We're a university robotics club and we want our own small fighting humanoid, driven by servos, for next season's 3 kg bouts. An operator calls stored motions by radio: walk, sidestep, guard, punch with either arm, and get up after a fall. It should also strike an opponent up to 75° to either side without moving its feet. We'll build one a year, so each year's robot has to work as built. Students must be able to swap a bent part with hand tools.

The rules allow 3 kg ready to fight, 500 mm standing straight, and 120 x 85 mm for each foot. A bout day needs 10 minutes of run time at an average of 45 W. Please use the packs that we already charge: two-cell lithium, 7.4 V, 1,500 mAh, 72 x 18 x 34 mm, with an XT60 plug. The ring is indoors and dry, but the robot will fall often, also onto its back. Take 50 N up on one toe, in line with the ankle, for a landing, 100 N on the middle of the chest for a blow, and 13 N at the tip of one arm for pushing itself off the floor. The referee must be able to cut all the motors with one switch on the robot.

We have about €4,000 for everything, bought parts included. Motors will eat most of that, so each one has to earn its place. How you make the rest, and where, is up to you.

# The design

## What a bout asks of each joint

I design for 2.8 kg, or 27.5 N, which leaves 0.2 kg under the limit. The robot stands with bent knees, each leg up to 13.5° out. The packs set 7.4 V, so I choose serial bus servos: 42 x 28 x 32 mm with 3.4 N m at stall, and a 35 mm high one with 6.8 N m for the waist and the leg pitch axes. I count on 40% of stall as the rated torque, 1.36 and 2.72 N m. A stalled servo falls back to that after 1 s.

## Where a servo earns its place

| Choice | Options | Decision |
|---|---|---|
| Leg pitch | Hip, knee and ankle in series: three servos a leg, and 50 N x 0.064 m = 3.2 N m at the ankle. Two parallelograms: two servos a leg | Parallelograms. They save two servos of 79 g, and their cost |
| Shoulder roll | One servo, rated 1.36 N m. Two back to back, rated 2.72 N m | Two. The push-off needs 2.7 N m, right at their rated torque even if they share it evenly, so their sharing and heating are to be tested |
| Frame | Milled brackets: long machining for one robot. Printed nylon: about forty times less stiff than aluminium. Laser-cut plates with tabs | Plates. They need only simple jigs, and a spare is one more cut |

In a parallelogram leg the sole only shifts and never pitches. The torque on the thigh and shin drives therefore doesn't depend on where under the foot a load lands. The price is that neither sole nor trunk can lean fore and aft.

This gives 17 axes and 19 servos: a waist; pitch, roll, twist and elbow in each arm; hip roll, thigh, shin and ankle roll in each leg.

| Axis | Worst need | Stall torque |
|---|---|---|
| Waist, one arm straight out | 13 N x 0.296 m = 3.8 N m | 6.8 |
| Shoulder pitch | 13 x 0.222 = 2.9 | 3.4 |
| Shoulder roll | 13 x 0.209 = 2.7 | 6.8 |
| Arm twist, elbow at 72° | 13 x 0.116 = 1.5 | 3.4 |
| Elbow | 13 x 0.122 = 1.6 | 3.4 |
| Hip roll, ready stance | 50 x 0.056 = 2.8 | 3.4 |
| Thigh and shin, at 70° | 50 x 0.088 x sin 70° = 4.1 | 6.8 |
| Ankle roll, outer toe corner | 50 x 0.056 = 2.8 | 3.4 |

The waist takes the legs' stronger servo, which costs more: one of 3.4 N m would fall 0.4 N m short of the push with one arm straight out.

Standing on one leg takes 27.5 x 0.034 = 0.9 N m at the hip roll, and 2.3 N m at thigh and shin when bent to 70°. Both are within the rated torque.

## Legs that keep the sole level

All links are 88 mm between pivots. Straight, the robot measures 92 mm of blocks, 176 of links, 21 from ankle axis to floor and 165 from hips to crest: 454 mm.

Each pair of links is joined by a cross panel, which keeps the two parallel. In a driven pair it also passes torque across, since the servo's horn drives only one side. At stall that link carries 6.8 / 0.088 = 77 N at its lower pivot. Beside the lowest horn screw this makes about 70 MPa in 1.9 mm sheet, well under the yield of 6061-T6, about 240 MPa.

The free pivots run on 3 x 8 x 4 mm flanged bearings with a static rating of 180 N. I estimate 110 N for a landing on the toe's corner, still to be tested. Two tenons, 24 mm apart, set each hip and ankle cap in its side plates. Their 0.1 mm of play lets each cap tilt by about 0.2°.

The sole is 108 x 74 mm and reaches 56 mm outward from the ankle axis. Using the full 85 mm would put that edge at 67 mm and ask 3.35 N m of a 3.4 N m ankle. In 5 mm plywood it weighs about 27 g; 3 mm aluminium would weigh 65 g.

## Arms and a chest that face the opponent

The chest is a hexagon in plan. Its sides are splayed by 37°, which turns the shoulders forward. The side plates are 7075-T6, since each carries a whole arm beside a 19 mm hole. The waist turns ±90°.

Hips, elbows, ankles and leg drives are held on both faces, by the horn and by a free disc on a plain bush. Waist, shoulder pitch and arm twist are overhung. A thrust ring round the horn helps there, but the servo's own bearings still take part of the tilt.

The paddles are 3 mm polycarbonate. With 13 N at the tip, the outer screw row sees 13 x 97 = 1,260 N mm, or 21 MPa; polycarbonate yields at about 60.

## One switch for 48 A

An average of 45 W is 6.1 A, so 10 minutes takes 1.0 of the pack's 1.5 Ah. All drives at rated torque draw 48 A, and all stalled at once 120 A for up to 1 s. A small toggle can't break that, so it holds on three transistors with 1 mA; opening it, or a broken wire, cuts every drive. The hub has a 60 A main fuse and a blade fuse for each limb and for the waist. The waist's is one of 10 A, which its servo draws at stall.

The pack lies behind a 3 mm polycarbonate hatch, which takes falls on the back. Its bay has 2 mm of play in length and 1.5 in height.

The limb leads are 4 mm thick; how long they last where they flex is to be tested. The legs' leads are tied to the pelvis back and beside the hips. Where arm and leg leads leave the chest, they are laid into slits with their plugs on.

## What the main families are made of

| Pieces | Material | Process, and what it asks |
|---|---|---|
| Flat plates, links, panels | 6061-T6, 0.6 to 3 mm | Laser; notches with relieved corners, edge threads only in the 3 mm plates |
| Chest sides | 7075-T6, 1.5 mm | Laser; kept flat |
| Corner blocks | 6061-T6, 6.35 mm | Laser, tapped on three faces |
| Chest back, neck, mask bands | 5052-H32 | Laser, folded; an alloy that bends |
| Collars, spacers, idlers | 6061-T6 | Turned from bar |
| Thrust rings | Acetal | Turned |
| Paddles, hatch; soles | Polycarbonate; plywood | Routed in one set-up |
| Battery box, switch cap | PA12 | Powder printed, no mould |
| Servos, bearings, screws, pack | Bought | – |

## Closing it up, and opening it again

1. Build the chest round the waist servo, battery box and boards, with back and top off.
2. Screw the pelvis bridge to the waist horn, then add the pelvis back.
3. Bring in both legs from the front and close them with the front pelvis plate.
4. Plug and lay the leg leads, then fit the chest back.
5. Build on the arms, lay their leads, and fit the top with the head.
6. Put in the pack and shut the hatch. Set the servo zeros over USB.

The pack comes out once the four hatch screws are undone.

## Check against the brief

- **3 kg:** 2.8 kg by estimate, 2.7 for the pieces and 0.1 for the leads, to be weighed. An overrun of 0.1 kg would still fit.
- **500 mm:** met, 454 mm.
- **Foot 120 x 85 mm:** met, 108 x 74 mm.
- **75° to either side:** met, ±90°.
- **10 minutes at 45 W:** met on capacity; the average draw is to be tested.
- **Club's pack:** met in size, voltage and plug; whether it can give 48 A, and whether it and the 60 A fuse bear 120 A for 1 s, is to be checked.
- **50 N on the toe:** met by the drives with the ankle up to 60 mm to the side of the hip, missed with the leg spread wider; the pivot bearings are to be tested. The hip roll yields once the load lies more than 68 mm to its side. On the leg that stands wider, the middle of the sole's front edge already lies at 75 mm. So the controller must refuse any stored motion that sets a foot down with its ankle more than 60 mm to the side of its hip, where the landing takes 50 x 0.060 = 3.0 N m of the hip roll's 3.4. That check isn't written yet. It shortens the sidestep, and in a stumble a foot can still land wider. This miss stays open: the hip roll needs the 6.8 N m servo, which would hold out to 136 mm, and hip and pelvis plates to suit.
- **100 N on the chest:** met for the front plate, about 75 MPa of 240 as a beam between its screws. The blow also tilts the overhung waist servo with 100 N x 0.039 m = 3.9 N m; its bearings are to be tested, and the robot may fall.
- **13 N at the arm's tip:** met by the drives for up to 1 s. With one arm straight out, the push takes 3.8 N m of the waist's 6.8. Waist, shoulder pitch, arm twist and elbow are then above their rated torque, so the controller must also be programmed to refuse a stored push-off that lasts longer than 1 s. The push also tilts the overhung shoulder pitch servo with 13 N x 0.230 m = 3.0 N m, which its bearings have yet to prove in a test.
- **Walk, sidestep, guard and punch by radio:** not shown. The receiver is in the model; the motions have to be written and tried.
- **Falls, and getting up again:** to be tested.
- **Working as built:** open until the misses named here are mended and all the checks and tests are done.
- **One stop switch:** met. There are no brakes, so the robot slumps.
- **Hand tools:** met for screwed parts. Pressed collars, bearings and bushes need a vice.
- **€4,000:** not costed. Two pitch drives a leg and flat plates serve it, but the 19 servos and all else must be priced before anything is ordered.

Other trade-offs: there is no hip yaw, so turning on the spot is poor. M2 threads in 3 mm edges leave 0.5 mm of wall and must be tapped in a jig.  The pack has no protection board, and the controller has no low-voltage alarm yet. A cell run flat can catch fire on the charger, so before release the robot must be made to cut its own drives when either cell runs low. This is still missed, and the model doesn't have it: the balance plug only rests beside the pack. It needs a socket with a lead to the controller, an input for each cell and a way to switch off the hub's transistors. The cut-off voltage has to be tested under load, or a bout may end early. Until then, both cells must be measured before each charge. Servo case sizes, and the 6.8 N m that I only estimate for the 35 mm servo, must be checked before plates are cut.

design.py (build123d, millimetres) builds the pieces and their assembly, and ends with product, the parts list, where each made piece names the folder of its shop programs. Its other words: bodies: what moves as one, the first standing still; joins: how the copies of a body hold; joints: a tree, each at 0 in the pose drawn; stops: copies that meet at the end of a range; loops: pins that close a linkage; cables: drawn only; order: each copy with the way it comes from, and how far; show: about six seconds of the product at work; yearly: how many are made in a year; spec: the ratings, loads, sizes and flows of such a product; drives: what moves each axis; tools: tool points with their payload; balances: it walks, flies, swims or balances. Part 1 of 3:

FILE: design.py
"""Fighting biped with parallel-link legs: 17 axes, 19 bus servos, tabbed aluminium plates."""
import math
from collections import defaultdict, namedtuple
from functools import cache

from build123d import *


# Sheet gauges
MASK, SKIN, THIN, LINK, NECK, THICK, BLOCK = 0.61, 1.21, 1.52, 1.9, 2.28, 3.04, 6.35
K_FACTOR = 0.43
MASK_BEND, SKIN_BEND, NECK_BEND = 0.8, 1.3, 3

# Holes and plate joints
CLEAR = {2: 2.2, 2.5: 2.7, 3: 3.2}
PITCH = {2: 0.4, 2.5: 0.45, 3: 0.5}
SINK = 4.5  # seat of an ISO 10642 M2 head
EDGE_THREAD = 5.2  # M2 threads in the edges of thick plates leave 0.5 of wall, so they are tapped in a jig
MARGIN, LINK_MARGIN, HEEL_MARGIN = 2.3, 2.6, 2.1  # from an edge screw to the rim of the plate that it holds
TAB, TAB_PLAY, RELIEF = 10, 0.3, 0.6
TENON, TENON_PLAY, MORTISE_WEB = 6, 0.1, 2  # closed slots, cut to the sheet as measured
HIP_WEB = 4  # over the hip's rear slot, where the thigh servo's torque passes the horn's hole
CORNER, BREAK = 1, 0.3

# The output axis is z, the horn is on +z and the tail points to -y
SERVO_W, SERVO_NOSE, SERVO_TAIL, SERVO_NOSE_R, SERVO_TAIL_R = 28, 14, 28, 12, 2.5
SERVO_H, LEG_SERVO_H = 32, 35
SERVO_HOLES = [(x, y) for y in (-5, -25) for x in (-11.5, 11.5)]
SERVO_THREAD = 5.5
BOSS_D, BOSS_H = 16, 0.6
SHAFT_D, SPLINE_ROOT, SPLINE_TEETH, SHAFT_IN = 6, 5.4, 24, 10  # 6 mm servo spline
BAND_W, BAND_Z, BAND_T = 11, -1.5, 0.8
SOCKET_Y, SOCKET_Z, TAIL_SOCKET_Z = -11, -8, -11  # a servo has a bus socket in each side, a leg servo one in its tail
PLUG_W, PLUG_H, PLUG_IN, PLUG_GRIP = 4.4, 9.6, 6, 0.04  # Molex Micro-Fit+, three poles at 3 mm
BOOT, BOOT_LEADS = (5.5, 10, 4), 4.4  # it covers the splice of the lead that comes, the lead that goes on and the plug's tails
BOOT_BEND, BOOT_BEND_R = 45, 3.25  # an elbow's boot is shrunk on bent toward the servo's tail, so that its leads pass under the elbow base
HORN_D, HORN_T, HORN_RISE, HORN_PCD = 18, 3.6, 4.5, 13
HORN_CLEAR, HEAD_CLEAR = 19, 7
HORN_FACE, LEG_HORN_FACE = SERVO_H / 2 + HORN_RISE, LEG_SERVO_H / 2 + HORN_RISE
ALL_ROUND, CROSS, DIAGONAL = range(0, 360, 45), range(0, 360, 90), range(45, 360, 90)
IDLER_T, IDLER_BORE, SHOULDER_D, SHOULDER_L = 4, 5.5, 4, 5  # the free disc opposite a horn, on an iglidur GSM-0405-04 bush
RING_T, RING_WEB, RING_BORE, RING_RECESS, RING_D, TWIST_RING_D = 2.9, 1.2, 18.2, 30, 40, 35  # thrust rings, faced to leave 0.05 to 0.1 of play

# Plates that take a servo by its faces
FACE_W, FACE_TOP, FACE_NOTCH, FACE_NOTCH_Y = 30, 1, 1, -15
CAP_Z = -SERVO_TAIL - THICK / 2  # middle of the thick plate across a servo's tail
CAP_SCREW_X = 9

# Pelvis: the origin of the trunk lies midway between the hip roll axes
HIP_X, PELVIS_W, PELVIS_BOTTOM = 34, 97, -2.5
PELVIS_SCREW_X, BULGE_R = (-44.5, -27, 27, 44.5), 28
UPPER_HALF = range(0, 181, 45)
ANCHOR_AT, ANCHOR_SLOT = (11, 5), (1.6, 3.2)  # where each leg's lead is tied to the pelvis

# Chest: a hexagon in plan, whose splayed sides turn the shoulders forward
CHEST_W, CHEST_BOTTOM, CHEST_TOP, CHEST_FRONT = 90, 35, 107, -42
SPLAY, SIDE_L, CHEST_TAB = 37, 52, 16
CHEST_BACK, WING = 36, 12
FRONT_SCREW, REAR_SCREW, LID_SCREW, BLOCK_LEG, BLOCK_DEPTH, BLOCK_THREAD = 5, 6.5, (11.5, 4), (15, 10.5), 8, 5.5
CHEST_SCREW_Z = (CHEST_BOTTOM + THIN + BLOCK / 2, CHEST_TOP - THIN - BLOCK / 2)
SHOULDER_ALONG, SHOULDER_Z, SIDE_TAB_AT = 19, 82, 27
FLOOR_TOP = CHEST_BOTTOM + THIN
BRIDGE_TOP = FLOOR_TOP - HORN_RISE
SIDE_X = CHEST_W / 2 + SIDE_L * math.sin(math.radians(SPLAY))
SIDE_Y = CHEST_FRONT + SIDE_L * math.cos(math.radians(SPLAY))
WING_L = (CHEST_BACK - SIDE_Y) / math.cos(math.radians(WING))
BACK_X = SIDE_X - WING_L * math.sin(math.radians(WING))
BACK_TAB_X = 28
ARM_WAY, LEG_WAY, EYE_WAY, WAY_D, ARM_WAY_D = (17, 93), (61, 21), (0, 2), 10, 12  # holes for the leads
WAY_SLIT = 4.6  # a limb's lead is laid in through this, with its plug on
GROMMET_WALL, GROMMET_LIP = 1.25, 1

# Battery, boards and their fixings
BATTERY, BATTERY_PLAY, BATTERY_X = (72, 18, 34), (2, 1.5), -15.5  # soft packs vary by 1 mm in length and height
BATTERY_LEAD_Z, BALANCE_PLUG, BALANCE_AT = 6.5, (6, 10, 4), (47, 23)
BOX_WALL, BOX_FLOOR, BOX_FRONT, BOX_BACK, BOX_LEAD_IN, BOX_STOP = 1.6, 4, 14.5, 35.6, 0.8, 3
BAY_L, BAY_H, FINGER = BATTERY[0] + BATTERY_PLAY[0], BATTERY[2] + BATTERY_PLAY[1], 18
BOX_X = BAY_L / 2 - BATTERY_X + BOX_WALL
INSERT_D, INSERT_L, CLINCH_D = 3, 4, 4.2
BOX_SCREWS = [(s * x, y) for s in (-1, 1) for x, y in ((45, 12), (56.5, 31.5))]
BATTERY_Z = FLOOR_TOP + BOX_FLOOR
BOX_TOP = BATTERY_Z + BAY_H + BOX_WALL
WINDOW = (108, 38)
HATCH_W, HATCH_H, HATCH_T, HATCH_SCREW = 130, 44, 3, (60.5, 11)
HATCH_Z = BATTERY_Z + BAY_H / 2
PAD = (48, 24, 4)
VOLTS = 7.4
BOARD_T, BOARD_R, SPACER_D, SPACER_L = 1.6, 2, 4, 1  # the controller has parts on its top only
CONTROLLER, CONTROLLER_Y, PORT_PITCH = (36, 45), -18, 1.25  # JST GH
CONTROLLER_PORTS = dict(link=(0, 18.5), service=(11.5, 19), receiver=(-13.5, 3), inertial=(-11, -17.5), eyes=(11, -17.5))
HUB, HUB_Y, HUB_POST, HUB_HOLE, HUB_STEP = (136, 30), 20, 7.4, 2.4, (44, -6)
HUB_PORTS = dict(link=(-7, -11.3), switch=(-6, -5.2), waist=(5.5, -HUB[1] / 2), battery=(36, 6.5), arm=(HUB_STEP[0], -8), leg=(LEG_WAY[0], LEG_WAY[1] - HUB_Y))
HUB_SCREWS = [(-46, 2), (-25, 11), (25, 1.5), (46, 2)]
HUB_Z, CONTROLLER_Z = BOX_TOP + HUB_POST, FLOOR_TOP + LEG_SERVO_H + SPACER_L
XT60, XT60_IN, XT60_OUT, XT60_POLES, XT60_HOLE = (8.2, 15.6, 16), 7.5, 8, 7.2, 4.5  # AMASS XT60
LIMB_SOCKET, LIMB_IN, LIMB_OUT, LIMB_PITCH, LIMB_HOLE = (12.2, 12.4, 14.8), 10, 12, 5.7, 1.8  # Molex Mega-Fit, 2 x 2
ARM_PEG, ARM_PINS, ARM_ROWS, LEG_PEG, WAIST_PEG, PEG_HOLE = 8.65, 18.7, 5.5, (5.33, 5.62), 4.6, 3  # from each socket's mouth, as Molex gives them
SERVICE_AT, SERVICE_SCREW, SERVICE_FLANGE, SERVICE_BODY, USB_SHELL = (-27, -1), 8, (7, 22, 3), (6, 11, 8), (9, 3.2)  # USB-C
IMU, IMU_AT = (16, 21, 3.5), (-26, -28)
RECEIVER, RECEIVER_AT, AERIAL = (16, 30, 9), (-28, -1.5), (-12, 31)
SWITCH_AT, SWITCH_BUSH, SWITCH_H, SWITCH_PIVOT, SWITCH_LEAN = (25.5, 29.5), 6, 8.8, 6, 12  # miniature toggle, MTS-101
SWITCH_BODY, SWITCH_TAGS, SWITCH_LEVER, LEVER_D, NUT_H = (13, 8, 10), (-4.7, 0), 12, 3, 3
LEAD_D, WAIST_D = 4, 3.1  # two ETFE cores of 16 AWG (1.73) or 20 AWG (1.27), and one of 26 AWG between them, in a sleeve of 0.25
WIRE_D, SIGNAL_D, FINE_D = 4.4, 1.6, 1  # the pack's leads are 12 AWG silicone
TIE_W, TIE_T = 2.5, 1

# Head: the mask's three bands are laid out from the nose, u along a cheek and v up the crease
HEAD_X, NOSE, MASK_TILT, VISOR_BACK = 20.4, (-41, 135), 15, 3
EAR_SCREWS = dict(crest=(-14, 148.5), brow=(-4, 144), visor=(-4, 134.7), jaw=(-4, 125.4), nape=(14, 132.5))
EAR = [(-10, 160), (-17, 154), (-21, 150), (-22, 137), (-15, 132), (-24, 123), (-18, 112), (-10, 110), (-3, 114), (7, 129), (18, 121), (21, 132), (13, 148), (-4, 157)]
NECK_BASE, NECK_SCREWS = (-15, 17), [(x, y) for x in (-9, 9) for y in (-10, 12)]
EYE, LED_LEGS, LED_LEG_L = (15, -7), 2.5, 4
CREST_AT, CREST_TILT, CREST_SLOPE = (0, 165), 5, 30

# Arm
ROLL_X, ROLL_Z = 18, -13  # the roll axis, from the face of the shoulder base and from the pitch axis
YOKE_TOP, YOKE_BOTTOM, YOKE_SCREW_Z = 16, -24, (13, 5, -14, -21)
REAR_SERVO_Y = SERVO_H + LINK
YOKE_REAR = REAR_SERVO_Y + HORN_FACE
BASE_HOLES = [(27, 11.5), (27, 5.5)]
TWIST_Z = -SERVO_TAIL - THICK - SERVO_H / 2
ELBOW_DROP, ELBOW_W, ELBOW_SCREW_Y, ELBOW_R = 16, 31, 10.5, 10
PADDLE_T, PADDLE_L, PADDLE_ROOT, PADDLE_TIP, PADDLE_R = 3, 122, 29, 102, 2
GRIP_D, GRIP_PITCH, GRIP_ROWS = 2.5, (14, 6), 4

# Leg: in each block x runs to the rear and y up, from the front pivot
LINK_L, EYE_R = 88, 5.5
HIP_PIVOT = (-21.5, -35)  # from the middle of the hip roll servo
HIP_GUARD = BOOT[2] + 1  # the hip's side plates reach past the thigh servo's plug, and take a fall on the back
THIGH_STEP, SHIN_STEP = (36, -11.5), (36, 13)  # front pivot to rear pivot
SHIN_AXIS, KNEE_GUARD, KNEE_TILT = (0, -44), (-18, -32.5), 25
SHIN_REAR = (SHIN_AXIS[0] + SHIN_STEP[0], SHIN_AXIS[1] + SHIN_STEP[1])
ANKLE_AXIS = (17, -13)  # middle of the ankle servo
LEG_CAP_SCREWS, LEG_CAP_TENONS = (-4.5, 4.5), (-12, 12)
LEG_IN = LEG_SERVO_H / 2
LEG_OUT = LEG_IN + THIN
REAR_HALF, LOWER_HALF = range(-90, 91, 45), range(180, 361, 45)
# Panels between the links: offset behind the pivots' line, upper and lower end, and screws, down from the upper pivot
PANELS = {"Thigh cover": (-6.5, (-6, -76), (-10, -69)), "Thigh truss": (12, (-31.5, -79.5), (-34.5, -76.5)),
          "Shin cover": (-10.5, (-29, -72), (-33, -68)), "Shin truss": (8.5, (-10, -74), (-13, -71))}
TRUSS_RAIL, TRUSS_END, TRUSS_BAR = 3.5, 6, 3.2
# F693ZZ, 3 x 8 x 4: its static rating of 180 N is 1.6 times the 110 N that a landing on the toe's corner puts on the front ankle pivot
BEARING_D, BEARING_W, BEARING_FLANGE, BEARING_LIP, BEARING_RACE, BEARING_SHIELD = 8, 4, 9.5, 0.9, 4.6, 6.8
BEARING_SEAT = 7.99  # N7; the flanges face inward, so that a frame holds its bearings captive
COLLAR_D, COLLAR_NOSE, COLLAR_L, COLLAR_BORE = 7, 0.5, LEG_HORN_FACE - BEARING_LIP - LEG_OUT, 3.03
COLLAR_SEAT, SPIGOT_D, SPIGOT_L = 4.4, 4.43, 3  # a collar's spigot is pressed through the side plate, and carries the cross spacer
ROD_D, ROD_THREAD, ROD_SEAT, ROD_SEAT_L = 6, 10, 4.5, 1.8
FOOT_DROP, FOOT_W, FOOT_BLOCK_H, FOOT_SCREW_X, SOLE_SCREW_X = 16, 28, 6.5, (-9.5, 0, 9.5), (-4.75, 4.75)
SOLE_T, SOLE_IN, SOLE_OUT, SOLE_HEEL, SOLE_R = 5, 18, 56, 39, 3  # the left sole mirrors the right
SOLE_TOE = 69

POSE = {"left": dict(pitch=19, roll=32, twist=-38, elbow=20, hip=11, thigh=34, shin=33),
        "right": dict(pitch=23, roll=23, twist=-24, elbow=20, hip=13.5, thigh=31)}
TRAVEL = dict(waist=(-90, 90), pitch=(-130, 130), roll=(-10, 150), twist=(-90, 90), elbow=(-72, 72),
              hip=(-10, 60), thigh=(-20, 70), shin=(-20, 70), ankle=(-35, 35))


def sin(degrees):
    return math.sin(math.radians(degrees))


def cos(degrees):
    return math.cos(math.radians(degrees))


LEG_BLOCKS = -HIP_PIVOT[1] - SHIN_AXIS[1] - ANKLE_AXIS[1]
LEG_DROP = (LEG_BLOCKS + LINK_L * (cos(POSE["left"]["thigh"]) + cos(POSE["left"]["shin"]))) * cos(POSE["left"]["hip"])
POSE["right"]["shin"] = math.degrees(math.acos((LEG_DROP / cos(POSE["right"]["hip"]) - LEG_BLOCKS) / LINK_L - cos(POSE["right"]["thigh"])))
HIP_HEIGHT = LEG_DROP + FOOT_DROP + SOLE_T

X, Y, Z = Vector(1, 0, 0), Vector(0, 1, 0), Vector(0, 0, 1)
ON_BASE = (Align.CENTER, Align.CENTER, Align.MIN)
UNDER_BASE = (Align.CENTER, Align.CENTER, Align.MAX)


# ---------------------------------------------------------------- features

def frame(origin=(0, 0, 0), x=X, z=Z):
    return Plane(origin, x_dir=x, z_dir=z).location


def moved(place, points):
    """Points of the XY plane, carried by a location in that plane."""
    return [tuple((place * Pos(*p)).position)[:2] for p in points]


def on_horn(angles):
    return [(HORN_PCD / 2 * cos(a), HORN_PCD / 2 * sin(a)) for a in angles]


def outline(points, radius=CORNER):
    """A polygon with rounded corners."""
    Polygon(*points, align=None)
    fillet(vertices(), radius)


def belt(*circles):
    """The convex outline round circles (x, y, radius), given anticlockwise."""
    pairs = list(zip(circles, circles[1:] + circles[:1]))
    out = [math.degrees(math.atan2(b[1] - a[1], b[0] - a[0]) - math.acos((a[2] - b[2]) / math.dist(a[:2], b[:2]))) for a, b in pairs]
    rim = lambda c, angle: (c[0] + c[2] * cos(angle), c[1] + c[2] * sin(angle))
    with BuildLine() as line:
        for (a, b), leaves, next_leaves in zip(pairs, out, out[1:] + out[:1]):
            Line(rim(a, leaves), rim(b, leaves))
            CenterArc(b[:2], b[2], leaves, (next_leaves - leaves) % 360)
    make_face(line.edges())


def holes(points, d):
    with Locations(*points):
        Circle(d / 2, mode=Mode.SUBTRACT)


def horn_holes(angles, at=(0, 0), opens=None):
    """Where the plate ends just past the axis, the hole for the centre screw opens to that edge, at the angle given."""
    holes(moved(Pos(*at), on_horn(angles)), CLEAR[2])
    holes([at], HEAD_CLEAR)
    if opens is not None:
        with Locations(Pos(*at) * Rot(0, 0, opens)):
            Rectangle(HEAD_CLEAR, HEAD_CLEAR, align=(Align.MIN, Align.CENTER), mode=Mode.SUBTRACT)


def servo_holes(place=Pos()):
    holes(moved(place, SERVO_HOLES), CLEAR[2])
    holes(moved(place, [(0, 0)]), HORN_CLEAR)


def notch(at, toward, sheet, width=TAB):
    """An open slot with relieved corners for the tab of a plate whose middle lies at that point; it opens at the angle given."""
    with Locations(Pos(*at) * Rot(0, 0, toward) * Pos(-sheet / 2, 0)):
        Rectangle(2 * sheet + 2, width + TAB_PLAY, align=(Align.MIN, Align.CENTER), mode=Mode.SUBTRACT)
        with GridLocations(0, width + TAB_PLAY - RELIEF, 1, 2):
            Circle(RELIEF, mode=Mode.SUBTRACT)


def mortises(points, bears):
    """Closed slots for the tenons of a thick plate that lies along x; bears is the side, up or down, that carries the robot's weight."""
    with Locations(*[(x, y - bears * TENON_PLAY / 2) for x, y in points]):
        Rectangle(TENON + TAB_PLAY, THICK + TENON_PLAY, mode=Mode.SUBTRACT)
        with GridLocations(TENON + TAB_PLAY - RELIEF, THICK + TENON_PLAY - RELIEF, 2, 2):
            Circle(RELIEF, mode=Mode.SUBTRACT)


def open_way(at, d, toward):
    """A hole for a grommet, with a slit to the edge that lies at the angle given."""
    holes([at], d)
    with Locations(Pos(*at) * Rot(0, 0, toward)):
        Rectangle(1.5 * d, WAY_SLIT, align=(Align.MIN, Align.CENTER), mode=Mode.SUBTRACT)


def tab(at, toward, sheet, width=TAB):
    with Locations(Pos(*at) * Rot(0, 0, toward)):
        Rectangle(2 * sheet, width)


def drilled_depth(d, thread):
    return thread + 2 * PITCH[d]


@cache
def blind_thread(d, thread):
    """What the tap and its drill take away, from z = 0 down."""
    core, depth = (d - PITCH[d]) / 2, drilled_depth(d, thread)
    with BuildPart() as hole:
        with BuildSketch(Plane.XZ):
            Polygon((0, 0), (0, -depth - core / math.tan(math.radians(59))), (core, -depth), (core, -thread), (d / 2, -thread), (d / 2, 0), align=None)
        revolve(axis=Axis.Z)
    return hole.part


def tap_into(points, outward, d=2, thread=EDGE_THREAD):
    with Locations(*[Plane(p, z_dir=outward).location for p in points]):
        add(blind_thread(d, thread), mode=Mode.SUBTRACT)


def countersink(points, top):
    with Locations(*[(x, y, top) for x, y in points]):
        CounterSinkHole(CLEAR[2] / 2, SINK / 2, counter_sink_angle=90)


class Fold:
    """A sheet folded alike on both sides of x = 0 toward +z: a crease in the middle (or none), a panel, a bend, a flange."""

    def __init__(self, sheet, radius, crease, panel, bend):
        self.sheet, self.radius, self.crease, self.panel, self.bend = sheet, radius, crease, panel, bend
        self.start = self.allowance(crease) / 2
        self.end = self.start + panel - self.setback(crease) - self.setback(bend)
        self.flange = self.end + self.allowance(bend)
        self.base = Rot(0, -crease / 2, 0) * Pos(self.setback(crease) - self.start, 0, 0)

    def allowance(self, angle):
        return math.radians(angle) * (self.radius + K_FACTOR * self.sheet)

    def setback(self, angle):
        return (self.radius + self.sheet) * math.tan(math.radians(angle / 2))

    def on_panel(self, u, v):
        """Where a point u from the outer crease lies in the flat."""
        return (self.start + u - self.setback(self.crease), v)

    def on_flange(self, u, v):
        """Where a point u from the outer corner lies in the flat."""
        return (self.flange + u - self.setback(self.bend), v)

    def form(self, flat):
        """The blank, folded."""
        pivot = self.sheet + self.radius
        beyond = self.base * Pos(self.end, 0, pivot) * Rot(0, -self.bend, 0) * Pos(-self.flange, 0, -pivot)
        strip = lambda a, b: Sketch() + (flat & Pos((a + b) / 2, 0) * Face.make_rect(b - a, 500))
        bends = [(self.end, self.bend, (self.end + self.flange) / 2, -Y)] + [(self.start, self.crease / 2, 0, Y)] * bool(self.crease)
        with BuildPart() as half:
            extrude(self.base * strip(self.start, self.end), amount=self.sheet, dir=Plane(self.base).z_dir)
            extrude(beyond * strip(self.flange, 500), amount=self.sheet, dir=Plane(beyond).z_dir)
            for x, angle, middle, way in bends:
                span = strip(middle - 0.01, middle + 0.01).bounding_box()
                section = self.base * frame((x, span.center().Y, self.sheet / 2), Y, X) * Face.make_rect(span.size.Y, self.sheet)
                revolve(section, Axis((x, 0, pivot), way).located(self.base), angle)
            mirror(about=Plane.YZ)
        return half.part


def both_sides(half):
    """A closed outline from its half, which starts and ends on x = 0 or beside it."""
    return half + [(-x, y) for x, y in reversed(half) if x]


def either_side(points):
    return [(s * x, y) for x, y in points for s in (1, -1)]


# ---------------------------------------------------------------- bought pieces

@cache
def make_screw(d, length, head_d, head_h, rim, key=0):
    """A pan head screw with a cross recess, or a button head screw for a hexagon key."""
    with BuildPart() as screw:
        with BuildSketch(Plane.XZ):
            with BuildLine():
                Polyline((head_d / 4, head_h), (0, head_h), (0, -length), (d / 2, -length), (d / 2, 0), (head_d / 2, 0), (head_d / 2, rim))
                RadiusArc((head_d / 2, rim), (head_d / 4, head_h), -head_d / 2)
            make_face()
        revolve(axis=Axis.Z)
        with BuildSketch(Plane.XY.offset(head_h)):
            if key:
                RegularPolygon(key / 2, 6, major_radius=False)
            else:
                for turn in (0, 90):
                    Rectangle(0.9 * d, 0.25 * d, rotation=turn)
        extrude(amount=-head_h / 2, mode=Mode.SUBTRACT)
    return screw.part


def make_pan_screw(length):
    return make_screw(2, length, 4, 1.6, 0.65)


def make_button_screw(d, length):
    return make_screw(d, length, *{2.5: (4.7, 1.4, 0.2, 1.5), 3: (5.7, 1.65, 0.25, 2)}[d])


@cache
def make_ring(d, bore, length):
    """A bush or a heat-set insert."""
    with BuildPart() as ring:
        Cylinder(d / 2, length, align=UNDER_BASE)
        Hole(bore / 2)
    return ring.part


@cache
def make_clinch_nut():
    with BuildPart() as nut:
        Cylinder(3.15, 1.5, align=ON_BASE)
        Cylinder(CLINCH_D / 2 + 0.01, 0.9, align=UNDER_BASE)
        Hole(1.25)
    return nut.part


def make_tapping_screw():
    return make_screw(2.2, 6.5, 4.2, 1.8, 0.85)


@cache
def make_countersunk_screw(length):
    with BuildPart() as screw:
        with BuildSketch(Plane.XZ):
            Polygon((0, 0), (0, -length), (1, -length), (1, -1.24), (2.24, 0), align=None)
        revolve(axis=Axis.Z)
    return screw.part


@cache
def make_shoulder_screw():
    with BuildPart() as screw:
        Cylinder(3, 3, align=ON_BASE)
        chamfer(edges().sort_by(Axis.Z)[-1], 0.4)
        Cylinder(SHOULDER_D / 2, SHOULDER_L, align=UNDER_BASE)
        Cylinder(1.5, SHOULDER_L + 4, align=UNDER_BASE)
        with BuildSketch(Plane.XY.offset(3)):
            RegularPolygon(1, 6, major_radius=False)
        extrude(amount=-2, mode=Mode.SUBTRACT)
    return screw.part


@cache
def servo_plan(inset=0):
    with BuildSketch() as plan:
        with Locations((0, (SERVO_NOSE - SERVO_TAIL) / 2)):
            Rectangle(SERVO_W - 2 * inset, SERVO_NOSE + SERVO_TAIL - 2 * inset)
        fillet(vertices().group_by(Axis.Y)[-1], SERVO_NOSE_R - inset)
        fillet(vertices().group_by(Axis.Y)[0], SERVO_TAIL_R - inset)
    return plan.sketch


@cache
def spline():
    with BuildSketch() as teeth:
        step = 180 / SPLINE_TEETH
        Polygon(*[((SHAFT_D, SPLINE_ROOT)[k % 2] / 2 * cos(k * step), (SHAFT_D, SPLINE_ROOT)[k % 2] / 2 * sin(k * step)) for k in range(2 * SPLINE_TEETH)], align=None)
    return teeth.sketch


def socket(side=0):
    """The mouth of a bus socket, in a side or in the tail; y runs along its poles."""
    if side:
        return frame((side * SERVO_W / 2, SOCKET_Y, SOCKET_Z), side * Y, side * X)
    return frame((0, -SERVO_TAIL, TAIL_SOCKET_Z), -Z, -Y)


@cache
def plug_nose(grip=0):
    with BuildPart() as nose:
        with BuildSketch():
            Rectangle(PLUG_W, PLUG_H + grip)
            chamfer(vertices().group_by(Axis.X)[-1], 1)  # key
        extrude(amount=-PLUG_IN)
    return nose.part


@cache
def make_plug():
    with BuildPart() as plug:
        Box(*BOOT, align=ON_BASE)
        fillet(edges().filter_by(Axis.Z), 2)
        add(plug_nose(PLUG_GRIP))
    return plug.part


def boot_bend(side):
    """From a socket's mouth to the end of the bend in an elbow's boot."""
    return Pos(-side * BOOT_BEND_R, 0) * Rot(0, -side * BOOT_BEND, 0) * Pos(side * BOOT_BEND_R, 0)


@cache
def make_elbow_plug(side):
    with BuildPart() as plug:
        with BuildSketch():
            RectangleRounded(*BOOT[:2], 2)
        revolve(axis=Axis((-side * BOOT_BEND_R, 0, 0), -side * Y), revolution_arc=BOOT_BEND)
        with BuildSketch(Plane(boot_bend(side))):
            RectangleRounded(*BOOT[:2], 2)
        extrude(amount=BOOT[2])
        add(plug_nose(PLUG_GRIP))
    return plug.part


@cache
def make_servo_case(height=SERVO_H):
    top = height / 2
    with BuildPart() as case:
        extrude(servo_plan(), amount=top, both=True)
        chamfer(edges().filter_by(Plane.XY), 0.4)
        with Locations((0, 0, top)):
            Cylinder(BOSS_D / 2, BOSS_H, align=ON_BASE)
        with Locations((0, 0, top - SHAFT_IN)):
            Cylinder(SHAFT_D / 2 + 0.02, SHAFT_IN + BOSS_H, align=ON_BASE, mode=Mode.SUBTRACT)
        if height == LEG_SERVO_H:  # seat of the aluminium middle case
            extrude(Pos(0, 0, BAND_Z) * (servo_plan() - servo_plan(BAND_T)), amount=BAND_W / 2, both=True, mode=Mode.SUBTRACT)
        else:  # seams between the three parts of the case
            for z in (-1, 9):
                extrude(Pos(0, 0, z) * (servo_plan() - servo_plan(0.3)), amount=0.2, both=True, mode=Mode.SUBTRACT)
        with Locations(*[(s * SERVO_W / 2, -18 + 1.6 * k, 5.7) for s in (1, -1) for k in range(5)]):
            Box(1, 0.8, 5, mode=Mode.SUBTRACT)  # cooling slits
        with Locations(*[socket(side) for side in ((0,) if height == LEG_SERVO_H else (1, -1))]):
            add(plug_nose(), mode=Mode.SUBTRACT)
        with Locations(*[(x, y, s * top) for x, y in SERVO_HOLES for s in (1, -1)]):
            Cylinder(1, 2 * SERVO_THREAD, mode=Mode.SUBTRACT)
        with Locations((0, 0, -top)):
            Cylinder(1.5, 2 * SERVO_THREAD, mode=Mode.SUBTRACT)
    return case.part


@cache
def make_leg_servo_band():
    with BuildPart() as band:
        extrude(Pos(0, 0, BAND_Z) * (servo_plan() - servo_plan(BAND_T)), amount=BAND_W / 2, both=True)
    return band.part


@cache
def make_servo_output():
    """The origin is the horn's face."""
    with BuildPart() as shaft:
        with Locations((0, 0, -HORN_T)):
            Cylinder(SHAFT_D / 2, SHAFT_IN + HORN_RISE - HORN_T - 0.05, align=UNDER_BASE)
            Cylinder(SHAFT_D / 2 + 1, HORN_RISE - HORN_T - BOSS_H - 0.05, align=UNDER_BASE)
        extrude(Pos(0, 0, -HORN_T) * spline(), amount=HORN_T - 1)
        Cylinder(1.5, 8, align=UNDER_BASE, mode=Mode.SUBTRACT)
    return shaft.part


@cache
def make_horn():
    with BuildPart() as horn:
        Cylinder(HORN_D / 2, HORN_T, align=UNDER_BASE)
        chamfer(edges().filter_by(GeomType.CIRCLE), BREAK)
        extrude(Pos(0, 0, -HORN_T) * spline(), amount=HORN_T - 0.9, mode=Mode.SUBTRACT)
        Hole(CLEAR[3] / 2)
        with Locations(*on_horn(ALL_ROUND)):
            Hole(1)
    return horn.part


@cache
def make_bearing_outer():
    """The flange lies under z = 0."""
    with BuildPart() as ring:
        Cylinder(BEARING_D / 2, BEARING_W - BEARING_LIP, align=ON_BASE)
        Cylinder(BEARING_FLANGE / 2, BEARING_LIP, align=UNDER_BASE)
        Hole(BEARING_RACE / 2 + 0.02)
        with Locations((0, 0, BEARING_W - BEARING_LIP), (0, 0, -BEARING_LIP)):
            Cylinder(BEARING_SHIELD / 2, 0.6, mode=Mode.SUBTRACT)  # the shields lie back from the faces
    return ring.part


@cache
def make_bearing_inner():
    with BuildPart() as ring:
        with Locations((0, 0, -BEARING_LIP)):
            Cylinder(BEARING_RACE / 2, BEARING_W, align=ON_BASE)
        Hole(1.5)
    return ring.part


@cache
def make_led():
    with BuildPart() as led:
        Cylinder(1.5, 5.16, align=ON_BASE)
        fillet(edges().sort_by(Axis.Z)[-1], 1.45)
        Cylinder(1.9, 1, align=ON_BASE)
        with GridLocations(LED_LEGS, 0, 2, 1):
            Box(0.5, 0.5, LED_LEG_L, align=UNDER_BASE)
    return led.part


@cache
def make_block(size, radius):
    """The outside of a bought pack or module."""
    with BuildPart() as block:
        Box(*size, align=ON_BASE)
        fillet(edges().filter_by(Axis.Z), radius)
    return block.part


@cache
def make_main_switch():
    """The origin is the panel's underside."""
    throat, rise = LEVER_D / 2 / cos(SWITCH_LEAN) + 0.01, SWITCH_H - SWITCH_PIVOT
    with BuildPart() as body:
        Box(*SWITCH_BODY, align=UNDER_BASE)
        with Locations(*[(x, 0, -SWITCH_BODY[2]) for x in SWITCH_TAGS]):
            Box(0.8, 2, 4, align=UNDER_BASE)
        Cylinder(SWITCH_BUSH / 2, SWITCH_H, align=ON_BASE)
        with Locations((0, 0, SWITCH_PIVOT)):
            Sphere(2.03, mode=Mode.SUBTRACT)
            Cone(throat, throat + rise * sin(SWITCH_LEAN) / cos(SWITCH_LEAN), rise, align=ON_BASE, mode=Mode.SUBTRACT)
    return body.part


@cache
def make_switch_lever():
    """The origin is its pivot."""
    with BuildPart() as lever:
        Sphere(2)
        Cylinder(LEVER_D / 2, SWITCH_LEVER, align=ON_BASE)
    return lever.part


@cache
def make_switch_nut():
    with BuildPart() as nut:
        with BuildSketch():
            RegularPolygon(5, 6, major_radius=False)
            holes([(0, 0)], SWITCH_BUSH)
        extrude(amount=NUT_H)
    return nut.part


@cache
def xt60_key(wall=0, grip=0):
    with BuildSketch() as section:
        Rectangle(XT60[0] - 2 * wall + grip, XT60[1] - 2 * wall)
        chamfer(vertices().group_by(Axis.Y)[0], 2.5 - wall)
    return section.sketch


@cache
def make_battery_socket():
    """The mouth is at z = 0; its pins go through the hub."""
    with BuildPart() as shell:
        extrude(xt60_key(), amount=-XT60[2])
        extrude(xt60_key(0.8), amount=-XT60_IN, mode=Mode.SUBTRACT)
        with Locations(*[(0, s * XT60_POLES / 2, -XT60[2]) for s in (1, -1)]):
            Cylinder(XT60_HOLE / 2 - 0.1, BOARD_T + 1.5, align=UNDER_BASE)
    return shell.part


@cache
def make_battery_plug():
    with BuildPart() as plug:
        extrude(xt60_key(), amount=XT60_OUT)
        extrude(xt60_key(0.8, PLUG_GRIP), amount=-XT60_IN)
    return plug.part


@cache
def limb_key(grip=0):
    with BuildSketch() as section:
        Rectangle(LIMB_SOCKET[0] - 1.6 + grip, LIMB_SOCKET[1] - 1.6)
        chamfer(vertices().group_by(Axis.Y)[0], 1.2)
    return section.sketch


@cache
def make_limb_socket():
    """The mouth is at z = 0; its pins are left out"""
    with BuildPart() as shell:
        Box(*LIMB_SOCKET, align=UNDER_BASE)
        extrude(limb_key(), amount=-LIMB_IN, mode=Mode.SUBTRACT)
    return shell.part


@cache
def make_limb_plug():
    """The latch lies on +y."""
    with BuildPart() as plug:
        Box(LIMB_SOCKET[0] - 0.6, LIMB_SOCKET[1] - 0.6, LIMB_OUT, align=ON_BASE)
        extrude(limb_key(PLUG_GRIP), amount=-LIMB_IN)
        with Locations((0, LIMB_SOCKET[1] / 2 + 1.5, 2)):
            Box(4, 1.2, 16)
        with Locations((0, LIMB_SOCKET[1] / 2, 3)):
            Box(4, 2, 2)
    return plug.part


SERVICE_SCREWS = [(0, s * SERVICE_SCREW) for s in (1, -1)]


@cache
def make_service_socket():
    """The origin is the panel's underside; the mouth is flush with its top."""
    with BuildPart() as body:
        Box(*SERVICE_FLANGE, align=UNDER_BASE)
        fillet(edges().filter_by(Axis.Z), 2)
        Box(*SERVICE_BODY, align=UNDER_BASE)
        with BuildSketch():
            SlotOverall(*USB_SHELL, rotation=90)
        extrude(amount=THIN)
        with BuildSketch(Plane.XY.offset(THIN)):
            SlotOverall(USB_SHELL[0] - 0.66, USB_SHELL[1] - 0.64, rotation=90)
            Rectangle(0.7, 6.7, mode=Mode.SUBTRACT)
        extrude(amount=-6.2, mode=Mode.SUBTRACT)
        with Locations(*SERVICE_SCREWS):
            Hole(1)
    return body.part


@cache
def make_grommet(way_d=WAY_D):
    """Its groove starts at z = 0"""
    with BuildPart() as grommet:
        with Locations((0, 0, -GROMMET_LIP)):
            Cylinder(way_d / 2 + GROMMET_WALL, THIN + 2 * GROMMET_LIP, align=ON_BASE)
        fillet(edges().filter_by(GeomType.CIRCLE), 0.6)
        with BuildSketch():
            Circle(way_d)
            holes([(0, 0)], way_d)
        extrude(amount=THIN, mode=Mode.SUBTRACT)
        Hole(way_d / 2 - GROMMET_WALL)
    return grommet.part


@cache
def make_cable_tie(leads):
    """Drawn tight round one lead, or two side by side, along z."""
    wide = leads * LEAD_D + 0.2
    with BuildPart() as tie:
        with BuildSketch():
            RectangleRounded(wide + 2 * TIE_T, LEAD_D + 0.2 + 2 * TIE_T, LEAD_D / 2 + TIE_T)
            with Locations((wide / 2 + 2.5, 0)):
                Rectangle(4.5, 4.5)
            RectangleRounded(wide, LEAD_D + 0.2, LEAD_D / 2, mode=Mode.SUBTRACT)
        extrude(amount=TIE_W / 2, both=True)
    return tie.part


@cache
def make_anchor_tie():
    """Round a lead along z, and the web of the plate that lies on its -y side"""
    deep = LEAD_D + THIN
    with BuildPart() as tie:
        with BuildSketch():
            with Locations((0, -THIN / 2)):
                RectangleRounded(LEAD_D + 2 * TIE_T, deep + 2 * TIE_T, TIE_T)
            with Locations((0, LEAD_D / 2 + 2.5)):
                Rectangle(4.5, 4.5)
            with Locations((0, -THIN / 2)):
                Rectangle(LEAD_D, deep, mode=Mode.SUBTRACT)
        extrude(amount=TIE_W / 2, both=True)
    return tie.part


# ---------------------------------------------------------------- turned pieces

@cache
def make_idler():
    with BuildPart() as idler:
        Cylinder(HORN_D / 2, IDLER_T, align=UNDER_BASE)
        chamfer(edges().sort_by(Axis.Z)[-1], BREAK)
        Hole(IDLER_BORE / 2)
        with Locations(*on_horn(ALL_ROUND)):
            Hole(1)
    return idler.part


@cache
def make_thrust_ring(d=RING_D):
    """The web lies on z = 0 and centres on the horn; the recess clears the servo's screws."""
    with BuildPart() as ring:
        Cylinder(d / 2, RING_T, align=ON_BASE)
        chamfer(edges().sort_by(Axis.Z)[-1], BREAK)
        with Locations((0, 0, RING_T)):
            CounterBoreHole(RING_BORE / 2, RING_RECESS / 2, RING_T - RING_WEB)
    return ring.part


def make_twist_ring():
    return make_thrust_ring(TWIST_RING_D)


@cache
def make_knee_guard():
    with BuildPart() as rod:
        Cylinder(ROD_D / 2, 2 * LEG_IN)
        chamfer(edges().filter_by(GeomType.CIRCLE), BREAK)
        for way in (Z, -Z):
            tap_into([way * LEG_IN], way, 3, ROD_THREAD)
    return rod.part


@cache
def make_cross_spacer():
    """The same rod, with a seat for a collar's spigot in each end."""
    with BuildPart() as rod:
        add(make_knee_guard())
        with Locations((0, 0, LEG_IN), (0, 0, -LEG_IN)):
            Cylinder(ROD_SEAT / 2, 2 * ROD_SEAT_L, mode=Mode.SUBTRACT)
    return rod.part


@cache
def make_collar(bore=COLLAR_BORE):
    """Its shoulder lies on the side plate, at z = 0."""
    with BuildPart() as collar:
        Cylinder(SPIGOT_D / 2, SPIGOT_L, align=UNDER_BASE)
        chamfer(edges().sort_by(Axis.Z)[0], BREAK)
        Cylinder(COLLAR_D / 2, COLLAR_L - COLLAR_NOSE, align=ON_BASE)
        Cylinder(BEARING_RACE / 2, COLLAR_L, align=ON_BASE)  # the nose bears on the inner ring alone
        Hole(bore / 2)
    return collar.part


def make_ankle_collar():
    """Tapped M3, since the ankle has no cross spacers."""
    return make_collar(bore=3)


@cache
def make_board_spacer():
    with BuildPart() as spacer:
        Cylinder(SPACER_D / 2, SPACER_L, align=ON_BASE)
        Hole(CLEAR[2] / 2)
    return spacer.part


# ---------------------------------------------------------------- trunk

BRIDGE_MID = BRIDGE_TOP - THICK / 2


@cache
def make_pelvis_plate(anchors=False):
    top, chord = BRIDGE_MID + MARGIN, 2 * math.sqrt(BULGE_R ** 2 - HORN_FACE ** 2)
    with BuildPart() as plate:
        with BuildSketch():
            outline(both_sides([(PELVIS_W / 2, PELVIS_BOTTOM), (PELVIS_W / 2, top)]))
            notch((0, BRIDGE_MID), 90, THICK, chord)
            holes([(x, BRIDGE_MID) for x in PELVIS_SCREW_X], CLEAR[2])
            for s in (1, -1):
                horn_holes(UPPER_HALF, (s * HIP_X, 0), opens=-90)
            if anchors:
                with Locations(*either_side([ANCHOR_AT])), GridLocations(LEAD_D + ANCHOR_SLOT[0], 0, 2, 1):
                    RectangleRounded(*ANCHOR_SLOT, BREAK, mode=Mode.SUBTRACT)
        extrude(amount=THIN)
    return plate.part


def make_pelvis_back():
    return make_pelvis_plate(anchors=True)


@cache
def make_pelvis_bridge():
    with BuildPart() as plate:
        with BuildSketch():
            RectangleRounded(PELVIS_W, 2 * HORN_FACE, CORNER)
            Circle(BULGE_R)
            horn_holes(ALL_ROUND)
            with Locations((HIP_X, 0), (-HIP_X, 0)):
                RectangleRounded(18, 22, 4, mode=Mode.SUBTRACT)  # lightening
        extrude(amount=THICK)
        for s in (1, -1):
            tap_into([(x, s * HORN_FACE, THICK / 2) for x in PELVIS_SCREW_X], s * Y)
    return plate.part


def side_wall(s):
    """Inner face of a side plate: the origin is the front corner, y runs back along it, and s x points out."""
    return Pos(s * CHEST_W / 2, CHEST_FRONT) * Rot(0, 0, -s * SPLAY)


LID_SCREWS = [p for s in (1, -1) for p in moved(side_wall(s), [(-s * LID_SCREW[1], y) for y in (LID_SCREW[0], SIDE_L - LID_SCREW[0])])]
WAIST_SERVO = Pos(0, 0, FLOOR_TOP + LEG_SERVO_H / 2) * Rot(0, 180, 0)  # a leg servo: one arm straight out asks 3.8 N m


def chest_plan():
    """The outline that top and floor share."""
    outline(both_sides([(CHEST_W / 2, CHEST_FRONT), (SIDE_X, SIDE_Y), (BACK_X, CHEST_BACK)]), 2)
    tab((0, CHEST_FRONT), -90, THIN, CHEST_TAB)
    for s in (1, -1):
        tab(moved(side_wall(s), [(0, SIDE_TAB_AT)])[0], -s * SPLAY, THIN)
        tab((s * BACK_TAB_X, CHEST_BACK), 90, SKIN)
    holes(LID_SCREWS, CLEAR[2.5])


@cache
def make_chest_floor():
    """Drawn underside up; the screws over the pelvis are sunk, so that it turns past them."""
    with BuildPart() as plate:
        with BuildSketch():
            chest_plan()
            holes([(0, 0)], HORN_CLEAR)
            for s in (1, -1):
                open_way((s * LEG_WAY[0], LEG_WAY[1]), WAY_D, 90 - s * (90 - WING))
        extrude(amount=THIN)
        countersink(SERVO_HOLES + BOX_SCREWS, THIN)
    return plate.part


@cache
def make_chest_top():
    with BuildPart() as plate:
        with BuildSketch():
            chest_plan()
            holes(NECK_SCREWS, CLEAR[2])
            holes([EYE_WAY], WAY_D)
            holes([SWITCH_AT], SWITCH_BUSH + 0.2)
            with Locations(SERVICE_AT):
                SlotOverall(USB_SHELL[0] + 0.4, USB_SHELL[1] + 0.4, rotation=90, mode=Mode.SUBTRACT)
        extrude(amount=THIN)
        countersink(moved(Pos(*SERVICE_AT), SERVICE_SCREWS), THIN)
    return plate.part


def lid_notches(x, width):
    notch((x, CHEST_BOTTOM + THIN / 2), -90, THIN, width)
    notch((x, CHEST_TOP - THIN / 2), 90, THIN, width)


@cache
def make_chest_front():
    with BuildPart() as plate:
        with BuildSketch():
            outline(both_sides([(CHEST_W / 2, CHEST_BOTTOM), (CHEST_W / 2, CHEST_TOP)]))
            lid_notches(0, CHEST_TAB)
            holes(either_side([(CHEST_W / 2 - FRONT_SCREW, z) for z in CHEST_SCREW_Z]), CLEAR[2.5])
        extrude(amount=THIN)
    return plate.part


SIDE_SCREWS = [(x, z) for x in (FRONT_SCREW, SIDE_L - REAR_SCREW) for z in CHEST_SCREW_Z]


@cache
def make_chest_side():
    with BuildPart() as plate:
        with BuildSketch():
            outline([(TAB_PLAY, CHEST_BOTTOM), (SIDE_L, CHEST_BOTTOM), (SIDE_L, CHEST_TOP), (TAB_PLAY, CHEST_TOP)])
            lid_notches(SIDE_TAB_AT, TAB)
            holes(SIDE_SCREWS, CLEAR[2.5])
            servo_holes(Pos(SHOULDER_ALONG, SHOULDER_Z))
        extrude(amount=THIN)
    return plate.part


def corner_block(angle, screw):
    """Joins two walls that meet at the angle, and the top or the floor"""
    along, inward = Vector(cos(angle), sin(angle)), Vector(sin(angle), -cos(angle))
    end = along * BLOCK_LEG[1]
    with BuildPart() as block:
        with BuildSketch():
            outline([(0, 0), (BLOCK_LEG[0], 0), (BLOCK_LEG[0], BLOCK_DEPTH), (BLOCK_DEPTH * cos(angle / 2) / sin(angle / 2), BLOCK_DEPTH), end + inward * BLOCK_DEPTH, end])
            holes([LID_SCREW], 2.5)
        extrude(amount=BLOCK)
        tap_into([X * screw + Z * BLOCK / 2], -Y, 2.5, BLOCK_THREAD)
        tap_into([along * screw + Z * BLOCK / 2], -inward, 2.5, BLOCK_THREAD)
    return block.part


@cache
def make_front_block():
    return corner_block(90 + SPLAY, FRONT_SCREW)


@cache
def make_rear_block():
    return corner_block(180 - SPLAY - WING, REAR_SCREW)


BACK_SHIFT = SKIN * math.tan(math.radians((90 - WING) / 2))  # outer corner beyond the inner one
BACK_FOLD = Fold(SKIN, SKIN_BEND, 0, BACK_X + BACK_SHIFT, 90 - WING)
HATCH_SCREWS = either_side([(HATCH_SCREW[0], s * HATCH_SCREW[1]) for s in (1, -1)])


@cache
def chest_back_flat():
    wing = lambda from_end, z: BACK_FOLD.on_flange(WING_L + BACK_SHIFT - from_end, z)
    with BuildSketch() as flat:
        outline(both_sides([wing(TAB_PLAY, CHEST_BOTTOM), wing(TAB_PLAY, CHEST_TOP)]))
        for s in (1, -1):
            lid_notches(s * BACK_TAB_X, TAB)
        holes(either_side([wing(REAR_SCREW, z) for z in CHEST_SCREW_Z]), CLEAR[2.5])
        for at in either_side([wing(*ARM_WAY)]):
            open_way(at, ARM_WAY_D, 90)
        with Locations((0, HATCH_Z)):
            RectangleRounded(*WINDOW, CORNER, mode=Mode.SUBTRACT)
        holes(moved(Pos(0, HATCH_Z), HATCH_SCREWS), CLINCH_D)
    return flat.sketch


@cache
def make_chest_back():
    """Back and both rear wings in one folded sheet"""
    return BACK_FOLD.form(chest_back_flat())


@cache
def make_battery_hatch():
    """It covers the pack, its leads and its plug, and takes a fall on the back"""
    with BuildPart() as plate:
        with BuildSketch():
            RectangleRounded(HATCH_W, HATCH_H, 3)
            holes(HATCH_SCREWS, CLEAR[2.5])
        extrude(amount=HATCH_T)
    return plate.part


@cache
def make_battery_pad():
    with BuildPart() as pad:
        with BuildSketch():
            RectangleRounded(PAD[0], PAD[1], 3)
        extrude(amount=PAD[2])
    return pad.part


@cache
def make_battery_box():
    """Open to the rear. Beside the pack's bay is room for its plug and two fingers; the roof carries the hub on four posts"""
    high, inside, end = BOX_TOP - FLOOR_TOP, BOX_FRONT + BOX_WALL, BATTERY_X + BAY_L / 2
    posts, from_corner = moved(Pos(0, HUB_Y), HUB_SCREWS), (Align.MIN, Align.MIN, Align.MIN)
    with BuildPart() as box:
        with Locations((-BOX_X, BOX_FRONT)):
            Box(2 * BOX_X, BOX_BACK - BOX_FRONT, high, align=from_corner)
        with Locations((end - BAY_L, inside, BOX_FLOOR)):
            Box(2 * BOX_X - 2 * BOX_WALL, BOX_BACK, BAY_H, align=from_corner, mode=Mode.SUBTRACT)
        chamfer(faces().sort_by(Axis.Y)[-1].inner_wires()[0].edges(), BOX_LEAD_IN)
        with Locations((end + BOX_WALL, inside, BOX_WALL)):
            Box(BOX_X, BOX_BACK, BAY_H + BOX_FLOOR - BOX_WALL, align=from_corner, mode=Mode.SUBTRACT)
        with Locations((end, inside)):
            Box(BOX_WALL, BOX_BACK - inside - 2, BOX_FLOOR + BOX_STOP, align=from_corner)
        with BuildSketch(Plane.XY.offset(high)):  # the hub's main fuse and battery socket hang through the roof
            Polygon((12, BOX_BACK), (12, 25), (31, 25), (31, 18), (41, 18), (41, BOX_BACK), align=None)
        extrude(amount=-BOX_WALL, mode=Mode.SUBTRACT)
        with BuildSketch(Plane.XZ.offset(-inside)):  # a finger reaches behind the pack's end
            with Locations((end, BOX_FLOOR + BAY_H / 2 + 2)):
                Circle(FINGER / 2)
        extrude(amount=BOX_WALL, mode=Mode.SUBTRACT)
        with Locations(*BOX_SCREWS):
            Cylinder(3.3, 6, align=ON_BASE)
            Cylinder(INSERT_D / 2 - 0.03, 6, align=ON_BASE, mode=Mode.SUBTRACT)
        with Locations(*[(x, y, high) for x, y in posts]):
            Cylinder(2.5, HUB_POST, align=ON_BASE)
        with Locations(*[(x, y, high + HUB_POST) for x, y in posts]):
            Hole(0.85, 6)
    return box.part


CONTROLLER_SCREWS = [(x, y - CONTROLLER_Y) for x, y in SERVO_HOLES]

CONTROLLER_PLAN = both_sides([(CONTROLLER[0] / 2, -CONTROLLER[1] / 2), (CONTROLLER[0] / 2, CONTROLLER[1] / 2)])
HUB_PLAN = both_sides([(HUB_STEP[0], -HUB[1] / 2), HUB_STEP, (HUB[0] / 2, HUB_STEP[1]), (HUB[0] / 2, HUB[1] / 2)])
HUB_POLES = moved(Pos(*HUB_PORTS["battery"]), [(0, s * XT60_POLES / 2) for s in (1, -1)])


def board(plan, *drilled):
    with BuildPart() as bare:
        with BuildSketch():
            outline(plan, BOARD_R)
            for points, d in drilled:
                holes(points, d)
        extrude(amount=BOARD_T)
    return bare.part


@cache
def make_controller():
    return board(CONTROLLER_PLAN, (CONTROLLER_SCREWS, CLEAR[2]))


@cache
def make_power_hub():
    arm, waist, legs = Pos(*HUB_PORTS["arm"]), Pos(*HUB_PORTS["waist"]), [Pos(*p) for p in either_side([HUB_PORTS["leg"]])]
    grid = lambda dx: either_side([(dx / 2, t * LIMB_PITCH / 2) for t in (1, -1)])
    pegs = either_side(moved(arm, [(-ARM_PEG, 0)])) + moved(waist, [(0, WAIST_PEG)])
    pins = either_side(moved(arm * Pos(-ARM_PINS, 0), grid(ARM_ROWS))) + [p for leg in legs for p in moved(leg, grid(LIMB_PITCH) + [LEG_PEG])]
    return board(HUB_PLAN, (HUB_SCREWS, HUB_HOLE), (pegs, PEG_HOLE), (pins, LIMB_HOLE), (HUB_POLES, XT60_HOLE))


@cache
def make_switch_cap():
    """The origin is the lever's pivot."""
    with BuildPart() as cap:
        with Locations((0, 0, 6)):
            Box(13, 12, 9, align=ON_BASE)
        with Locations((0, 0, 15)):
            Box(15, 14, 1.5, align=ON_BASE)
        fillet(edges().filter_by(Axis.Z), 1)
        Cylinder(LEVER_D / 2 + 0.15, SWITCH_LEVER, align=ON_BASE, mode=Mode.SUBTRACT)
    return cap.part


# ---------------------------------------------------------------- head

MASK_FOLD = Fold(MASK, MASK_BEND, 90, HEAD_X / cos(45), 45)
CREST_FOLD = Fold(MASK, MASK_BEND, 2 * CREST_SLOPE, HEAD_X / cos(CREST_SLOPE), 90 - CREST_SLOPE)
NECK_FOLD = Fold(NECK, NECK_BEND, 0, HEAD_X - MASK, 90)
MASK_AT = Pos(0, *NOSE) * Rot(MASK_TILT, 0, 0) * frame(x=-X, z=Y)
VISOR_AT = MASK_AT * Pos(0, 0, VISOR_BACK)
CREST_PLACE = Pos(0, *CREST_AT) * Rot(CREST_TILT, 0, 0) * Rot(0, 180, 0)


def ear_screw(fold, place, name):
    """Where an ear screw passes the flange, in the flat."""
    p = (place.inverse() * Pos(0, *EAR_SCREWS[name])).position
    return fold.on_flange(p.Z - fold.panel * sin(fold.crease / 2), p.Y)


def band(fold, crease, lower, corner, flange, upper):
    """The outline of one band of the mask: crease and corner are (low, high) at the two bends."""
    half = [(fold.start, crease[0]), *[fold.on_panel(*p) for p in lower], (fold.end, corner[0]), (fold.flange, corner[0]),
            *[fold.on_flange(*p) for p in flange], (fold.flange, corner[1]), (fold.end, corner[1]), *[fold.on_panel(*p) for p in upper], (fold.start, crease[1])]
    Polygon(*both_sides(half), align=None)
    fillet(vertices().filter_by(lambda v: abs(v.X) > fold.flange + 0.1), CORNER / 2)


@cache
def brow_flat():
    with BuildSketch() as flat:
        band(MASK_FOLD, (-8, 6), [(6, -5.5)], (-3, 10), [(10, -3), (14, -4.5), (21.5, -4.5), (21.5, 2), (3, 2)], [(8, 12)])
        holes(either_side([ear_screw(MASK_FOLD, MASK_AT, "brow")]), CLEAR[2])
    return flat.sketch


@cache
def visor_flat():
    with BuildSketch() as flat:
        band(MASK_FOLD, (-23, 23), [(8, -23)], (-15, -4), [(16, -14), (28, -20.5), (32.5, -20.5), (32.5, -13), (16, -5.5), (8, -5.5)], [(25, -4), (25, 10.5)])
        holes(either_side([ear_screw(MASK_FOLD, VISOR_AT, name) for name in ("visor", "nape")]), CLEAR[2])
        holes(either_side([MASK_FOLD.on_panel(*EYE)]), 3.1)
    return flat.sketch


@cache
def jaw_flat():
    with BuildSketch() as flat:
        band(MASK_FOLD, (-27, -19), [], (-27, -16.5), [(8, -27), (16.5, -22.5), (16.5, -15.5), (8, -15.5)], [(6, -21)])
        holes(either_side([ear_screw(MASK_FOLD, MASK_AT, "jaw")]), CLEAR[2])
    return flat.sketch


@cache
def crest_flat():
    with BuildSketch() as flat:
        band(CREST_FOLD, (-50, 0), [(17, -37)], (-19.5, -4), [(6.5, -19.5), (6.5, -11), (4, -9), (4, -4)], [])
        holes(either_side([ear_screw(CREST_FOLD, CREST_PLACE, "crest")]), CLEAR[2])
    return flat.sketch


@cache
def neck_flat():
    up = lambda y, z: NECK_FOLD.on_flange(z - CHEST_TOP, y)
    with BuildSketch() as flat:
        outline(both_sides([up(NECK_BASE[0], 114), up(-10, 121), up(-10, 140), up(-17.5, 145), up(-17.5, 151.5), up(-4, 151.5), up(NECK_BASE[1], 136)]))
        holes(NECK_SCREWS, 2)
        holes([EYE_WAY], WAY_D + 2 * GROMMET_WALL + 1)
        holes(either_side([up(*p) for p in EAR_SCREWS.values()]), 2)
    return flat.sketch


@cache
def make_brow():
    return MASK_FOLD.form(brow_flat())


@cache
def make_visor():
    return MASK_FOLD.form(visor_flat())


@cache
def make_jaw():
    return MASK_FOLD.form(jaw_flat())


@cache
def make_crest():
    return CREST_FOLD.form(crest_flat())


@cache
def make_neck_bracket():
    return NECK_FOLD.form(neck_flat())


@cache
def make_ear():
    with BuildPart() as plate:
        with BuildSketch():
            outline(EAR)
            holes(EAR_SCREWS.values(), CLEAR[2])
        extrude(amount=MASK)
    return plate.part


# ---------------------------------------------------------------- plates round a servo

CAP_SCREWS = [(s * CAP_SCREW_X, CAP_Z) for s in (1, -1)]


@cache
def make_face_plate():
    """On each face of the hip roll and ankle servos, and at each end of the upper arm."""
    with BuildPart() as plate:
        with BuildSketch():
            outline(both_sides([(FACE_W / 2, CAP_Z - MARGIN), (FACE_W / 2, FACE_TOP)]))
            servo_holes()
            holes(CAP_SCREWS, CLEAR[2])
            notch((0, CAP_Z), -90, THICK)
            with Locations(*either_side([(FACE_W / 2, FACE_NOTCH_Y)])):
                Rectangle(2 * FACE_NOTCH, TAB, mode=Mode.SUBTRACT)
        extrude(amount=THIN)
    return plate.part


def cap_plan(width, front, rear):
    with Locations((0, (front + rear) / 2)):
        RectangleRounded(width, rear - front, CORNER / 2)
    tab((0, front), -90, THIN)
    tab((0, rear), 90, THIN)


def tap_cap_ends(front, rear):
    tap_into([(x, front, THICK / 2) for x, _ in CAP_SCREWS], -Y)
    tap_into([(x, rear, THICK / 2) for x, _ in CAP_SCREWS], Y)


def leg_cap(side, thread):
    """Two tenons, far apart, stand in each side plate: they set the sole's pitch and carry its moment, and the screws only hold the plate on."""
    half_width = LEG_OUT - side
    with BuildPart() as plate:
        with BuildSketch():
            cap_plan(2 * half_width, -SERVO_H / 2, SERVO_H / 2)
            for at in either_side([(half_width, y) for y in LEG_CAP_TENONS]):
                tab(at, 0, side, TENON)
            RectangleRounded(12, 28, 1.5, mode=Mode.SUBTRACT)  # lightening
        extrude(amount=THICK)
        tap_cap_ends(-SERVO_H / 2, SERVO_H / 2)
        for s in (1, -1):
            tap_into([(s * half_width, y, THICK / 2) for y in LEG_CAP_SCREWS], s * X, thread=thread)
    return plate.part


@cache
def make_hip_cap():
    return leg_cap(THIN, EDGE_THREAD)


@cache
def make_ankle_cap():
    return leg_cap(THICK, 4)


# ---------------------------------------------------------------- arm

CHEEK_HORN = (90, 180, 270)
CHEEK_SCREWS = [(-THICK / 2, z) for z in YOKE_SCREW_Z]
TWIST_HOLES = moved(Rot(0, 0, 180), SERVO_HOLES)
MIDDLE_SCREWS = SERVO_HOLES[2:]


@cache
def make_shoulder_base():
    with BuildPart() as plate:
        with BuildSketch():
            outline([(-HORN_FACE, YOKE_BOTTOM), (YOKE_REAR, YOKE_BOTTOM), (YOKE_REAR, YOKE_TOP), (-HORN_FACE, YOKE_TOP)], CORNER / 2)
            horn_holes(ALL_ROUND)
            holes(BASE_HOLES, CLEAR[3])
        extrude(amount=THICK)
        tap_into([(-HORN_FACE, z, THICK / 2) for z in YOKE_SCREW_Z], -X)
        tap_into([(YOKE_REAR, z, THICK / 2) for z in YOKE_SCREW_Z], X)
    return plate.part


@cache
def make_shoulder_cheek():
    heel, toe = -THICK / 2 - HEEL_MARGIN, ROLL_X + 2.5
    with BuildPart() as plate:
        with BuildSketch():
            outline([(heel, YOKE_BOTTOM), (toe, YOKE_BOTTOM), (toe, ROLL_Z + 8), (3, YOKE_TOP), (heel, YOKE_TOP)])
            horn_holes(CHEEK_HORN, (ROLL_X, ROLL_Z), opens=0)
            holes(CHEEK_SCREWS, CLEAR[2])
        extrude(amount=THIN)
    return plate.part
